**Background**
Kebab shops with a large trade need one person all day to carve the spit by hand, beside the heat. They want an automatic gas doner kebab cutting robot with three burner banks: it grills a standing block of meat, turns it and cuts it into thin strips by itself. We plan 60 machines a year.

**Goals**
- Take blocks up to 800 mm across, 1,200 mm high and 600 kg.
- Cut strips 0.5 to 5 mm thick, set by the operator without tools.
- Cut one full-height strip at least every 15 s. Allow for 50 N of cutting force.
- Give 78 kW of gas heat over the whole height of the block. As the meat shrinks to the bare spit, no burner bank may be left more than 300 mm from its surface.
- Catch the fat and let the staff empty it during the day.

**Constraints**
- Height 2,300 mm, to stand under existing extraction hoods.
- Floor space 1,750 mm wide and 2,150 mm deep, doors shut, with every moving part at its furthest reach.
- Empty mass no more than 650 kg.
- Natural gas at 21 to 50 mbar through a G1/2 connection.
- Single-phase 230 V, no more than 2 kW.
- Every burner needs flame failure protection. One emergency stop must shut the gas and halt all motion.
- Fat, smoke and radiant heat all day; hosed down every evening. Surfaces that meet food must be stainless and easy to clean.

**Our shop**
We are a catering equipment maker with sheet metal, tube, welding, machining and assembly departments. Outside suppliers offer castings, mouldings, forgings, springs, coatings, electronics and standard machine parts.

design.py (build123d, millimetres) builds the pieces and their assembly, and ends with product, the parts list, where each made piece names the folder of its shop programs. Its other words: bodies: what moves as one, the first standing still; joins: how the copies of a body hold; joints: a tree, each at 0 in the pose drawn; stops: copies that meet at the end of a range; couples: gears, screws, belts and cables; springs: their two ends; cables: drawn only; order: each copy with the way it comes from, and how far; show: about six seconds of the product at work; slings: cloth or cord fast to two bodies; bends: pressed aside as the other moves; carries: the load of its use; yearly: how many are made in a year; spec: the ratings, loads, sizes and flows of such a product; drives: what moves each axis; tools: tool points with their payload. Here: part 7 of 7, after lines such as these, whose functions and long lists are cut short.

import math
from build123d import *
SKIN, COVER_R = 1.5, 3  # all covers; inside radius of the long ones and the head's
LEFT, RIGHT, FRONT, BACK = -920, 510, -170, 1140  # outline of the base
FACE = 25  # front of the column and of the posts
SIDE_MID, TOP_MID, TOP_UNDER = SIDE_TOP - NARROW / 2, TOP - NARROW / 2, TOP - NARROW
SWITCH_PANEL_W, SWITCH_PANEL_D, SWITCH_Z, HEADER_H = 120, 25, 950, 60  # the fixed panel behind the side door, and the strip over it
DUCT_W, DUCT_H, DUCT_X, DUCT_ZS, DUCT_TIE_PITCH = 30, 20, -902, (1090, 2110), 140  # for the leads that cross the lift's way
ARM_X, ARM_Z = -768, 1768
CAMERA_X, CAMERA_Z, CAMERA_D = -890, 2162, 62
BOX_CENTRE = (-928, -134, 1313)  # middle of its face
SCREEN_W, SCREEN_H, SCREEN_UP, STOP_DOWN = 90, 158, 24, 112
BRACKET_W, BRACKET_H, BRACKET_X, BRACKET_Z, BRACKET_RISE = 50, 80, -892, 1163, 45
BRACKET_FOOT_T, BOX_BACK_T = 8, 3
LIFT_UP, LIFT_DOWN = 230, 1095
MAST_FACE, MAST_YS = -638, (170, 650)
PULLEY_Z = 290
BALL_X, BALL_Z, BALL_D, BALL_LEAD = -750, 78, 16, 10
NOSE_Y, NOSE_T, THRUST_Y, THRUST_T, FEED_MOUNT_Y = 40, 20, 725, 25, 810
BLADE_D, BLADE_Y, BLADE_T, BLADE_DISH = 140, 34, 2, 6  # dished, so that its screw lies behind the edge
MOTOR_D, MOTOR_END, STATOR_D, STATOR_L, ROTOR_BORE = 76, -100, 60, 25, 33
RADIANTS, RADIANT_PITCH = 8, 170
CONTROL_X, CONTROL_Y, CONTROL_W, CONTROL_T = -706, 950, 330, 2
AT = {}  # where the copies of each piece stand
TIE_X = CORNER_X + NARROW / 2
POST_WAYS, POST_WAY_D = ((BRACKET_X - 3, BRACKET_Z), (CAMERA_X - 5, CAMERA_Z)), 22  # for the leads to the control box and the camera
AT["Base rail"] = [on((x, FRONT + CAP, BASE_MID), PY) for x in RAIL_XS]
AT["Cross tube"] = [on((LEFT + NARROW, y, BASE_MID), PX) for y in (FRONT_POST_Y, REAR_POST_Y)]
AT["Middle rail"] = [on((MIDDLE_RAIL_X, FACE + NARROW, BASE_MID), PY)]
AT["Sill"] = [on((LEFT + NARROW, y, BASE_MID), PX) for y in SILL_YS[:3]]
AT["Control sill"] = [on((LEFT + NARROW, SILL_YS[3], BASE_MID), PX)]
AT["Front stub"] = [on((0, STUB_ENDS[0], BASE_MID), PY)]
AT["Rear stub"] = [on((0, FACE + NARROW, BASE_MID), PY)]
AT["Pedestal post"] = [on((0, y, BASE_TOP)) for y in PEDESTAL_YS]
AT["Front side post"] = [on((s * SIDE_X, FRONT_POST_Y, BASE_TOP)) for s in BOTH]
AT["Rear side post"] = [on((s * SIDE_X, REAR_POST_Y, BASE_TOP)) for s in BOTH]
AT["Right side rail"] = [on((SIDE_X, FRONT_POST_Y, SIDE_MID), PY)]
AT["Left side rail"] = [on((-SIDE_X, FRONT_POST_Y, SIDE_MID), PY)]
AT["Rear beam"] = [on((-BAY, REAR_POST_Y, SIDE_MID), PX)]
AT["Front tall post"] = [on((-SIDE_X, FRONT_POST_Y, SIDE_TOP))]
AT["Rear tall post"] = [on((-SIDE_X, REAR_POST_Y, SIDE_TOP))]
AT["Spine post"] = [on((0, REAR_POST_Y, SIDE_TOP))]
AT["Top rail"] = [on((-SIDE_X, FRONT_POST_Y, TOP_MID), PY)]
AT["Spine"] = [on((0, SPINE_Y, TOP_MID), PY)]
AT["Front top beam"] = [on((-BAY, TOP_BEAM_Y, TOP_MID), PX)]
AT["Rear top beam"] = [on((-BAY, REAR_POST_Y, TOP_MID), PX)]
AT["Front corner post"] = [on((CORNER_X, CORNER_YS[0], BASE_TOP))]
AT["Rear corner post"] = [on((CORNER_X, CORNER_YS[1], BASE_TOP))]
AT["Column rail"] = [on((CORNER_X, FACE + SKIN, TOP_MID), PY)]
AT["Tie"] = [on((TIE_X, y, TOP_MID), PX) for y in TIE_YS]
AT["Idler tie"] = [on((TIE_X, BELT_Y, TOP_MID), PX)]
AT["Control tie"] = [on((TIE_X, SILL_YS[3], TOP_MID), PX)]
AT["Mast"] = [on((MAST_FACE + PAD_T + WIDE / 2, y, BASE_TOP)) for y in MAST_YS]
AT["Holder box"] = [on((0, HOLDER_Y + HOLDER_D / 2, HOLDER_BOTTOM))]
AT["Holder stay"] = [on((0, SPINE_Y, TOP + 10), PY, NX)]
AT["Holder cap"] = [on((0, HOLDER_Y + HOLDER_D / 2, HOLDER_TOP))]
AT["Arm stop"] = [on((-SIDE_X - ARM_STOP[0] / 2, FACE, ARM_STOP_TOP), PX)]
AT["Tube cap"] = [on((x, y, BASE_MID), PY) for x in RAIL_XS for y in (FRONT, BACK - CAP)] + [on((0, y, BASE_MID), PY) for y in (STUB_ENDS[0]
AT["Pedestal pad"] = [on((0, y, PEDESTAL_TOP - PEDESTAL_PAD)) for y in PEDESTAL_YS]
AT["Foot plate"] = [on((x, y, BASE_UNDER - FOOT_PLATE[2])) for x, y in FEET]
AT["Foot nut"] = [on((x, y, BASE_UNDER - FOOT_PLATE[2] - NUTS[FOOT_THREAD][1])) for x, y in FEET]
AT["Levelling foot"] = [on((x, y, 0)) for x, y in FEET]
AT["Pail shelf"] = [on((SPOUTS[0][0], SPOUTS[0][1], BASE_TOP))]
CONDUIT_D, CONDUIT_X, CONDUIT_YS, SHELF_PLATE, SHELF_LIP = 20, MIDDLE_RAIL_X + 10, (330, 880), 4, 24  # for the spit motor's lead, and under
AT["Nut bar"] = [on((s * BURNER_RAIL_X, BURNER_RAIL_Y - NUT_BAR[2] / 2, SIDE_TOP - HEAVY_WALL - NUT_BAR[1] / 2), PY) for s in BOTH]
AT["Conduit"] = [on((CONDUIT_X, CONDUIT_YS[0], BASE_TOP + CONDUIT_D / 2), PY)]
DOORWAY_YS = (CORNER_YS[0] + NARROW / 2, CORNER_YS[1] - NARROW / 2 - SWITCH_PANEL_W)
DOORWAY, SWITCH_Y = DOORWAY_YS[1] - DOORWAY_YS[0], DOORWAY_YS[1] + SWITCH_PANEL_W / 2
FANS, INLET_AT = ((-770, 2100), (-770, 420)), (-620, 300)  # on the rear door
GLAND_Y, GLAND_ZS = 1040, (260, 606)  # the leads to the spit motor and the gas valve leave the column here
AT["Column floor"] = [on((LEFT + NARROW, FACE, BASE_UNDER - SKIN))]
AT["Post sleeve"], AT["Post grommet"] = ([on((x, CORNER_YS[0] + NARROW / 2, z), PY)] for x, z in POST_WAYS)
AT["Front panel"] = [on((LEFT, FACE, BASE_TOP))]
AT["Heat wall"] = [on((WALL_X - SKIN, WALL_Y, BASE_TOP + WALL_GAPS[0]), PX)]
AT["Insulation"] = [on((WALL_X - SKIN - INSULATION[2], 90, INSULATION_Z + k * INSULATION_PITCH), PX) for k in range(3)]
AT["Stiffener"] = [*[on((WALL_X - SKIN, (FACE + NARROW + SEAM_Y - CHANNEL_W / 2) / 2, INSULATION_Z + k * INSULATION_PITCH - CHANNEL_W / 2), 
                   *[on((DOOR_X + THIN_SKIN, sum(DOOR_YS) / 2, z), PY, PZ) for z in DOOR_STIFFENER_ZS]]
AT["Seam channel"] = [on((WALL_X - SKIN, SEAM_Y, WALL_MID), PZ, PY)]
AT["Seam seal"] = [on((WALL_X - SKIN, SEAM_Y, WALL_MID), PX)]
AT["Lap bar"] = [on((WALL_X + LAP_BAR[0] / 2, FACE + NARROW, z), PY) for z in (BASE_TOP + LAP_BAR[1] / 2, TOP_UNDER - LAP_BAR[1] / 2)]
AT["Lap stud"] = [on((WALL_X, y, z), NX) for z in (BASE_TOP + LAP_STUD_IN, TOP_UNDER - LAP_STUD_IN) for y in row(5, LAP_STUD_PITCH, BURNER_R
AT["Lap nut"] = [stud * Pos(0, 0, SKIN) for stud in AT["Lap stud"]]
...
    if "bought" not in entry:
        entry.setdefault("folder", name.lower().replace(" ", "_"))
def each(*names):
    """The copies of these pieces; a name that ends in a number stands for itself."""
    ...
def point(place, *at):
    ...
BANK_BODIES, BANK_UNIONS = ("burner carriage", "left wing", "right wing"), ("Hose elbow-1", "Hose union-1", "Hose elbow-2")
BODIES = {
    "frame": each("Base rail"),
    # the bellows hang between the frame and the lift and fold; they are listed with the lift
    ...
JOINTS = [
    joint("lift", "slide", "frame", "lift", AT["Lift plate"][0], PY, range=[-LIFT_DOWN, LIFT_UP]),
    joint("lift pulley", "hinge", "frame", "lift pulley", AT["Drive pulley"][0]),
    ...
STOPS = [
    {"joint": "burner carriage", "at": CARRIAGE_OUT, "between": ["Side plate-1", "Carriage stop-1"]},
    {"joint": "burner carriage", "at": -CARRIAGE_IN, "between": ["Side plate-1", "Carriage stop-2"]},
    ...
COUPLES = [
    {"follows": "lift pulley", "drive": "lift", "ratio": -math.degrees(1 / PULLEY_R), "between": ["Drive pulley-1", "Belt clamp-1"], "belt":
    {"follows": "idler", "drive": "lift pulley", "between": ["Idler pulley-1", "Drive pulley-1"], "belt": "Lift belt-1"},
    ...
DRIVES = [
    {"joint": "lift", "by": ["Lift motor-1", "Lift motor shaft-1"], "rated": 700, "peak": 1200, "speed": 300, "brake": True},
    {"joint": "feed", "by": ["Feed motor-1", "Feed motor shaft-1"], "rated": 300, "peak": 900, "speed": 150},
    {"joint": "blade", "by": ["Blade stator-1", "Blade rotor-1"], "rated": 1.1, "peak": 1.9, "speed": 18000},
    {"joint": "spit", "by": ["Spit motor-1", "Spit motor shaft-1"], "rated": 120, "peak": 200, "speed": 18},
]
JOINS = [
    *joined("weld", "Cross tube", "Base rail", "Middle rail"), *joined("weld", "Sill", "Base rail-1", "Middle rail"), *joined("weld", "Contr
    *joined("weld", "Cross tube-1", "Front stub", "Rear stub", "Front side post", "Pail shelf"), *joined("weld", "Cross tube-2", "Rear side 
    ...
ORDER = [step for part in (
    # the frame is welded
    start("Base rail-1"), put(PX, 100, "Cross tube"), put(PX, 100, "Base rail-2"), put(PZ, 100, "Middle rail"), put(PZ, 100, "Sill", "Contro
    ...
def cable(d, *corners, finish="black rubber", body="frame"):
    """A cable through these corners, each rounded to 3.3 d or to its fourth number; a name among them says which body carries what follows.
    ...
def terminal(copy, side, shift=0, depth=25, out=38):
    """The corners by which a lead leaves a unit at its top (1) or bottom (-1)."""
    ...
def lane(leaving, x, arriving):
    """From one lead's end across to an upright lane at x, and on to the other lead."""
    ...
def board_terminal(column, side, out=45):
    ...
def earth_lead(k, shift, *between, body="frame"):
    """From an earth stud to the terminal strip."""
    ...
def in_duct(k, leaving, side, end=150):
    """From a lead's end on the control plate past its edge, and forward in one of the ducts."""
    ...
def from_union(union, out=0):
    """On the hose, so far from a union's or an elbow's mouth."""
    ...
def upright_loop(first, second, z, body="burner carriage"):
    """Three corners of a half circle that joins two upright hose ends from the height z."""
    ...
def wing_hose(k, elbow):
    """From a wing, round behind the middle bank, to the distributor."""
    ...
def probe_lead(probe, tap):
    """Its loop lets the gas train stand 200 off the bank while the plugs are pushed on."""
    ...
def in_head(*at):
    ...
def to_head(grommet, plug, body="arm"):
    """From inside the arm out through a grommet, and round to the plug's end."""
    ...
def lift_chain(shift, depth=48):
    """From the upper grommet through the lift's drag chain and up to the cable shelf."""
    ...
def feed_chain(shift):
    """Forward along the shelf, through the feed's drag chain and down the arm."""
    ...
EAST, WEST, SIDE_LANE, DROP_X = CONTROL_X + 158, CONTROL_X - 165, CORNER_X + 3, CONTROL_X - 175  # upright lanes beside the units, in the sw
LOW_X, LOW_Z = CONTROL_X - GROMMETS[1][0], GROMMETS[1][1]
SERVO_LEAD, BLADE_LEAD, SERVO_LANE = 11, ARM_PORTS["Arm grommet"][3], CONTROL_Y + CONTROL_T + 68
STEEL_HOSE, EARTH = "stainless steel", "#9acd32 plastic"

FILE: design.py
# Rails: 230 V 16 A from the mains inlet, by main switch and breaker, to the 24 V 5 A logic supply and to two contactors in series;
# behind them 230 V for the three servo drives (lift 14 A, feed and spit 8 A at peak) and the 48 V 10 A blade supply.
# Lift, feed and spit motor: one hybrid cable each (1.5 mm2 power, encoder, and the lift's brake pair) from its servo drive.
# Lift brake: the lift drive's own output, fed from the 24 V rail; it closes as the drive loses torque, with no PLC between.
# Blade motor: phases 1.5 mm2 and Hall sensors from the blade driver, by the plug on the motor's cap.
# Feeler sensor, the feed's home and limit switches and the lift's two limit switches: PLC inputs. The PLC stops lift and feed when the feeler nears its back stop.
# Gas valve and the two fans: 24 V outputs of the output board, set by the PLC. Both leads of the gas valve pass the safety relay's instant contacts,
# then the gas timer, which keeps the valve shut for 90 s after any cut, until every tap's flame failure device has closed.
# Emergency stop: two channels to the safety relay. It cuts the gas at once and has all four drives brake; 0.5 s later it takes their torque
# and drops both contactors. The reset button on the control box closes it again, through the contactors' mirror contacts.
# Touch panel and camera: 24 V and data from the PLC, which the router links to the maker.
# Earth: from the mains inlet to the stud on the frame, and from there to the terminal strip, whose rail earths the drives, the supplies, the two doors and the hatch.
# Ignition: a piezo button beside each tap, wired to the electrode at its radiant; the spark returns through the bank.
CABLES = [
    cable(4, (INLET_AT[0] + 8, BACK - 30, INLET_AT[1] - 6), (INLET_AT[0] + 8, BACK - 55, INLET_AT[1] - 6), point(AT["Earth nut"][0], 0, 5, 4), finish=EARTH),
    *[earth_lead(k, shift, point(AT["Terminal strip"][0], shift, -330, 25)) for k, shift in ((0, -26), (1, 40))],
    earth_lead(2, 55, (-765, BACK - 30, 500), point(AT["Terminal strip"][0], 55, -130, 25)),
    earth_lead(3, 70, (LEFT, DOORWAY_YS[1] - 110, 380), "frame", (DROP_X - 3, CONTROL_Y + 15, 380), point(AT["Terminal strip"][0], 70, -160, 25), body="side door"),  # its loop lets the door swing
    cable(8, (INLET_AT[0], BACK - 30, INLET_AT[1]), (INLET_AT[0], BACK - 70, INLET_AT[1]), (SIDE_LANE, BACK - 70, INLET_AT[1]), (SIDE_LANE, BACK - 70, SWITCH_Z - 130), (SIDE_LANE, SWITCH_Y, SWITCH_Z - 60), (SIDE_LANE, SWITCH_Y, SWITCH_Z - 7)),
    cable(8, point(AT["Main switch"][0], 0, 0, -44), (AT["Breaker"][0].position.X, SWITCH_Y, SWITCH_Z), *terminal("Breaker-1", 1, 0, 50, 50)[::-1]),
    cable(5, *terminal("Breaker-1", -1, 8), *terminal("Contactor-1", -1, 0, out=41.5)[::-1]),
    cable(5, *terminal("Breaker-1", -1, -8, 45, 60), *terminal("Logic supply-1", -1, 0, 45, 40)[::-1]),
    cable(5, *terminal("Contactor-1", 1), *terminal("Contactor-2", 1)[::-1]),
    cable(5, *terminal("Contactor-2", -1)[:1], *terminal("Terminal strip-1", 1, UNITS["Contactor"][3][1][0])[:1]),
    cable(5, *terminal("Terminal strip-1", 1, UNITS["Blade supply"][3][0][0])[:1], *terminal("Blade supply-1", -1)[:1]),
    *[cable(5, *lane(terminal("Terminal strip-1", -1, -80 + 12 * k, 10 + 7 * k), EAST, terminal(drive_unit, -1, 0, 10 + 7 * k))) for k, drive_unit in enumerate(each("Lift drive", "Servo drive"))],
    cable(5, *terminal("Blade supply-1", 1, 0, 45)[:1], *terminal("Blade driver-1", -1, 0, 45)[:1]),
    cable(4, *lane(terminal("Logic supply-1", 1, 0, 57), EAST, terminal("PLC-1", -1, -60, 55))),
    cable(4, *lane(terminal("Logic supply-1", 1, 0, 40), EAST + 7, board_terminal(-1, -1))),
    cable(4, *lane(terminal("Logic supply-1", 1, 0, 82), EAST, terminal("Router-1", -1, 0, 68, 25))),
    cable(4, *terminal("PLC-1", 1, 60, 20), *terminal("Router-1", 1, 0, 20, 33)[::-1]),
    cable(4, *terminal("PLC-1", 1, 50, 40, 60), *terminal("Safety relay-1", 1, 0, 40, 55)[::-1]),
    cable(4, *terminal("PLC-1", 1, 0, 57, 60), *board_terminal(0, -1)[::-1]),
    *[cable(4, *lane(terminal("Safety relay-1", -1, 0, depth), WEST - 8, terminal(contactor, 1, -10, depth, 50))) for contactor, depth in zip(each("Contactor"), (60, 54))],
    cable(4, *terminal("Logic supply-1", 1, 17, 90), *terminal("Lift drive-1", -1, 15, 90)[::-1]),
    *[cable(4, *terminal("PLC-1", -1, -50 + 30 * k, 30, 100), *terminal(unit, 1, 0, 30, 100)[::-1]) for k, unit in enumerate(each("Lift drive", "Servo drive", "Blade driver"))],
    cable(4, *board_terminal(1, 1), (FANS[0][0] + 30, CONTROL_Y + 57, 1990), (FANS[0][0] + 30, BACK - 14, 1990), point(AT["Fan"][0], 30, -60, 12.5)),
    cable(4, *board_terminal(0, 1, 105), (WEST, CONTROL_Y + 117, 1872), (WEST, BACK - 20, 1800), (WEST, BACK - 20, FANS[1][1]), point(AT["Fan"][1], -60, 0, 12.5)),
    # the stop and the safe torque off pairs, which go on from drive to drive
    cable(5, *terminal("Safety relay-1", -1, -4, 85, 300), *terminal("Lift drive-1", 1, -20, 85, 105)[::-1]),
    *[cable(4, *terminal(first, 1, 12, 120, 30), *terminal(second, 1, -12, depth, 30)[::-1]) for first, second, depth in (("Lift drive-1", "Servo drive-1", 120), ("Servo drive-1", "Servo drive-2", 120), ("Servo drive-2", "Blade driver-1", 60))],
    # gas: output board, safety relay, timer, valve
    cable(4, *board_terminal(-1, 1, 75), *terminal("Safety relay-1", 1, 0, 85, 202)[::-1]),
    cable(4, *terminal("Safety relay-1", 1, 0, 55, 67), *terminal("Gas timer-1", -1, 0, 55, 68)[::-1]),
    cable(4, *terminal("Gas timer-1", 1, 0, 30), (EAST + 14, CONTROL_Y + 32, 1933), (EAST + 14, CONTROL_Y + 57, 1600), (EAST + 14, CONTROL_Y + 57, 720), (EAST - 20, GLAND_Y, 670), (EAST - 20, GLAND_Y, GLAND_ZS[1]), (-468, GLAND_Y, GLAND_ZS[1]),
          point(AT["Gas valve"][0], VALVE_PLUG[0] + 30, *VALVE_PLUG[1:]), point(AT["Gas valve"][0], *VALVE_PLUG)),
    # lift motor, its limit switches, and spit motor
    cable(SERVO_LEAD, *terminal("Lift drive-1", -1, 0, 68, 50), (EAST + 14, SERVO_LANE, 945), (EAST + 14, SERVO_LANE, LOW_Z), (LOW_X + 8, SERVO_LANE, LOW_Z), (LOW_X + 8, point(AT["Lift motor"][0], 0, 0, -128)[1], LOW_Z),
          point(AT["Lift motor"][0], 0, LOW_Z - PULLEY_Z, -128), point(AT["Lift motor"][0], 0, 52, -128)),
    cable(4, *terminal("PLC-1", -1, -68, 20), (EAST + 14, CONTROL_Y + 22, 1537), (EAST + 14, CONTROL_Y + 40, LOW_Z + 6), (LOW_X - 6, CONTROL_Y + 40, LOW_Z + 6), (LOW_X - 6, MAST_YS[0] + 32, LOW_Z + 6),
          point(AT["Lift limit switch"][0], 0, 0, -90), point(AT["Lift limit switch"][0], 0, 0, -48)),
    cable(4, *in_duct(1, terminal("PLC-1", 1, 68, 10, 85), 4, MAST_YS[0] - 32), (DUCT_X + 5.6, MAST_YS[0] - 32, TOP_UNDER - 12), (TIE_X + 40, MAST_YS[0] - 32, TOP_UNDER - 12),
          *[point(AT["Lift limit switch"][1], x, 0, z) for x, z in ((-60, -70), (0, -70), (0, -48))]),
    cable(SERVO_LEAD, *terminal("Servo drive-2", -1, 0, 68, 60), (WEST, SERVO_LANE, 935), (WEST, SERVO_LANE, GLAND_ZS[0]), (-700, GLAND_Y, GLAND_ZS[0]), (-428, GLAND_Y, GLAND_ZS[0]),
          point(AT["Conduit"][0], 0, 0, CONDUIT_YS[1] - CONDUIT_YS[0] + 40), point(AT["Conduit"][0], 0, 0, -50), (-420, 200, GLAND_ZS[0]), point(AT["Spit motor"][0], 0, 137, -68), point(AT["Spit motor"][0], 0, 42, -68)),
    # through the drag chains: feed motor, home and limit switch, blade motor and feeler sensor
    cable(SERVO_LEAD, *terminal("Servo drive-1", 1, 0, 105, 205), *lift_chain(-13, 105)[:-1], (CHAIN_X - 13, CHAIN_YS[0], ARM_Z - 40), point(AT["Feed motor"][0], 0, BALL_Z + 40, -68), point(AT["Feed motor"][0], 0, 42, -68)),
    cable(4, *terminal("PLC-1", -1, 40, 42, 205), *lift_chain(9, 42), (CHAIN_X + 14, NOSE_Y + 48, ARM_Z - 90), (ARM_X + FEED_BUFFER[0], NOSE_Y - 10, ARM_Z - 90), (ARM_X + FEED_BUFFER[0], NOSE_Y - 10, ARM_Z - 20, 12), point(AT["Feed home switch"][0], 0, 0, -30)),
    cable(4, *terminal("PLC-1", -1, 25, 36, 205), *lift_chain(13.5, 36)[:-1], (CHAIN_X + 13.5, CHAIN_YS[0], ARM_Z - 60), (CHAIN_X + 13.5, FEED_MOUNT_Y, ARM_Z - 60), (ARM_X + FEED_LIMIT[0], FEED_MOUNT_Y, ARM_Z - 60),
          (ARM_X + FEED_LIMIT[0], FEED_MOUNT_Y, ARM_Z + FEED_LIMIT[1]), point(AT["Feed limit switch"][0], 0, 0, -30)),
    cable(BLADE_LEAD, *terminal("Blade driver-1", 1, 0, 60, 60), (CHAIN_X - 2.5, CONTROL_Y + CONTROL_T + 60, 1290), *lift_chain(-2.5, 60), *feed_chain(4), *to_head("Arm grommet", "Motor plug")),
    cable(4, *terminal("PLC-1", -1, 55, 48, 205), *lift_chain(4.5), *feed_chain(-3), *to_head("Sensor grommet", "Sensor plug", "yoke")),
    cable(3, point(AT["Motor socket"][0]), in_head(0, STATOR_Y - STATOR_L - 4.5, SOCKET_Z + 2), body="arm"),
    cable(CHAIN_H - 2, point(AT["Chain bracket"][0], 0, 0, CHAIN_H / 2), *lift_chain(0)[2:-1], point(AT["Chain bracket"][1], 0, 0, CHAIN_H / 2), finish="black plastic"),
    cable(CHAIN_H - 2, point(AT["Chain bracket"][2], 0, 0, CHAIN_H / 2), *feed_chain(0)[2:-1], point(AT["Chain plug"][0], 0, 0, 4), finish="black plastic", body="lift"),
    # in the two ducts along the side door: touch panel, emergency stop, reset button and camera
    *[cable(5, *in_duct(0, terminal(unit, -1, shift, depth, 60), side), (POST_WAYS[0][0] + side, 100, BRACKET_Z), (POST_WAYS[0][0] + side, FACE - BRACKET_FOOT_T, BRACKET_Z), *rest)
      for unit, shift, depth, side, rest in (("PLC-1", 68, 10, 5, [point(BRACKET, 0, 6, BRACKET_L + 8), point(PANEL, BRACKET_X - BOX_CENTRE[0], -15, -SKIN - 26)]),
                                             ("Safety relay-1", -6, 25, 0, [point(BRACKET, -2, -6, BRACKET_L + 12), point(PANEL, 0, -STOP_DOWN + 7, -36)]),
                                             ("Safety relay-1", 6, 35, -5, [point(BRACKET, -8, -2, BRACKET_L + 12), point(PANEL, -40, -STOP_DOWN + 20, -38), point(AT["Reset button"][0], 0, 0, -44)]))],
    cable(4, *in_duct(1, terminal("PLC-1", 1, 30, 45, 115), -4), (CAMERA_X - 5, 100, CAMERA_Z), (CAMERA_X - 5, FACE + 12, CAMERA_Z)),
    # gas hoses: valve to distributor, distributor to each bank
    cable(32, *upright_loop("Feed union-1", "Feed union-2", FEED_HOSE_Z), finish=STEEL_HOSE),
    cable(21, *upright_loop("Hose union-2", "Hose elbow-1", from_union("Hose elbow-1", 5)[2]), finish=STEEL_HOSE, body="burner carriage"),
    wing_hose(1, "Hose elbow-3"), wing_hose(2, "Hose elbow-4"),
    # each igniter's lead to its electrode
    *[cable(4, point(igniter, 0, 0, -71), point(igniter, 0, 0, -95), point(electrode, 0, 0, -81), point(electrode, 0, 0, -25), finish="#b5452f rubber", body=BANK_BODIES[k // RADIANTS])
      for k, (igniter, electrode) in enumerate(zip(AT["Igniter"], AT["Spark electrode"]))],
    # each thermocouple's lead to its tap
    *[cable(2.5, *probe_lead(probe, tap), finish="copper", body=BANK_BODIES[k // RADIANTS]) for k, (probe, tap) in enumerate(zip(AT["Thermocouple"], AT["Gas tap"]))],
]

product = {
    "name": "Automatic gas doner kebab cutting robot",
    "yearly": 60,
    "pieces": PIECES,
    "bodies": BODIES,
    "joins": JOINS,
    "joints": JOINTS,
    "stops": STOPS,
    "couples": COUPLES,
    "drives": DRIVES,
    "tools": [{"on": "Blade screw-1", "at": in_head(0, BLADE_Y, 0), "payload_kg": 5}],
    "springs": [{"copy": "Feeler spring-1", "from": ["yoke", point(AT["Feeler spring"][0])], "to": ["feeler", point(AT["Feeler spring"][0], 0, 0, SPRING_L)]}],
    "slings": [["Upper bellows-1", "frame", "lift"], ["Lower bellows-1", "frame", "lift"]],
    "bends": [["Door seal-1", jamb] for jamb in each("Front panel", "Switch panel", "Door header", "Base rail-1")],
    "cables": CABLES,
    "order": ORDER,
    "carries": [{"on": ["Spit disc-1"], "newtons": 6000}],
    "show": [
        {"move": {"carriage clamp": 360, "spit": 40}, "seconds": 0.3},
        {"move": {"burner carriage": -150, "spit": 200, "lift": 180, "feed": 120}, "seconds": 1},
        {"move": {"carriage clamp": 0, "spit": 240, "feed": 340, "blade": 720}, "seconds": 0.5},
        {"move": {"lift": -LIFT_DOWN, "blade": 3600}, "seconds": 1.6, "steady": True},
        {"move": {"feed": 120, "blade": 3960}, "seconds": 0.5},
        {"move": {"lift": 180, "spit": 270, "blade": 5400}, "seconds": 1},
    ],
    "spec": {"grams": 520000, "size": [None, None, 2300], "volts": 230, "watts": 2000, "mates": [["Gas valve-1", "G1/2"]], "hot": {plaque: 900 for plaque in each("Radiant plaque")},
             "flows": [{"of": "natural gas", "bar": 0.05, "in": point(AT["Hose nipple"][0], 0, 0, NIPPLE_L - 2), "out": point(AT["Injector"][0], 0, 0, 15), "open": {"tap 1": 90}, "shut": {"tap 1": 0}, "bore": 1.4}]},
}
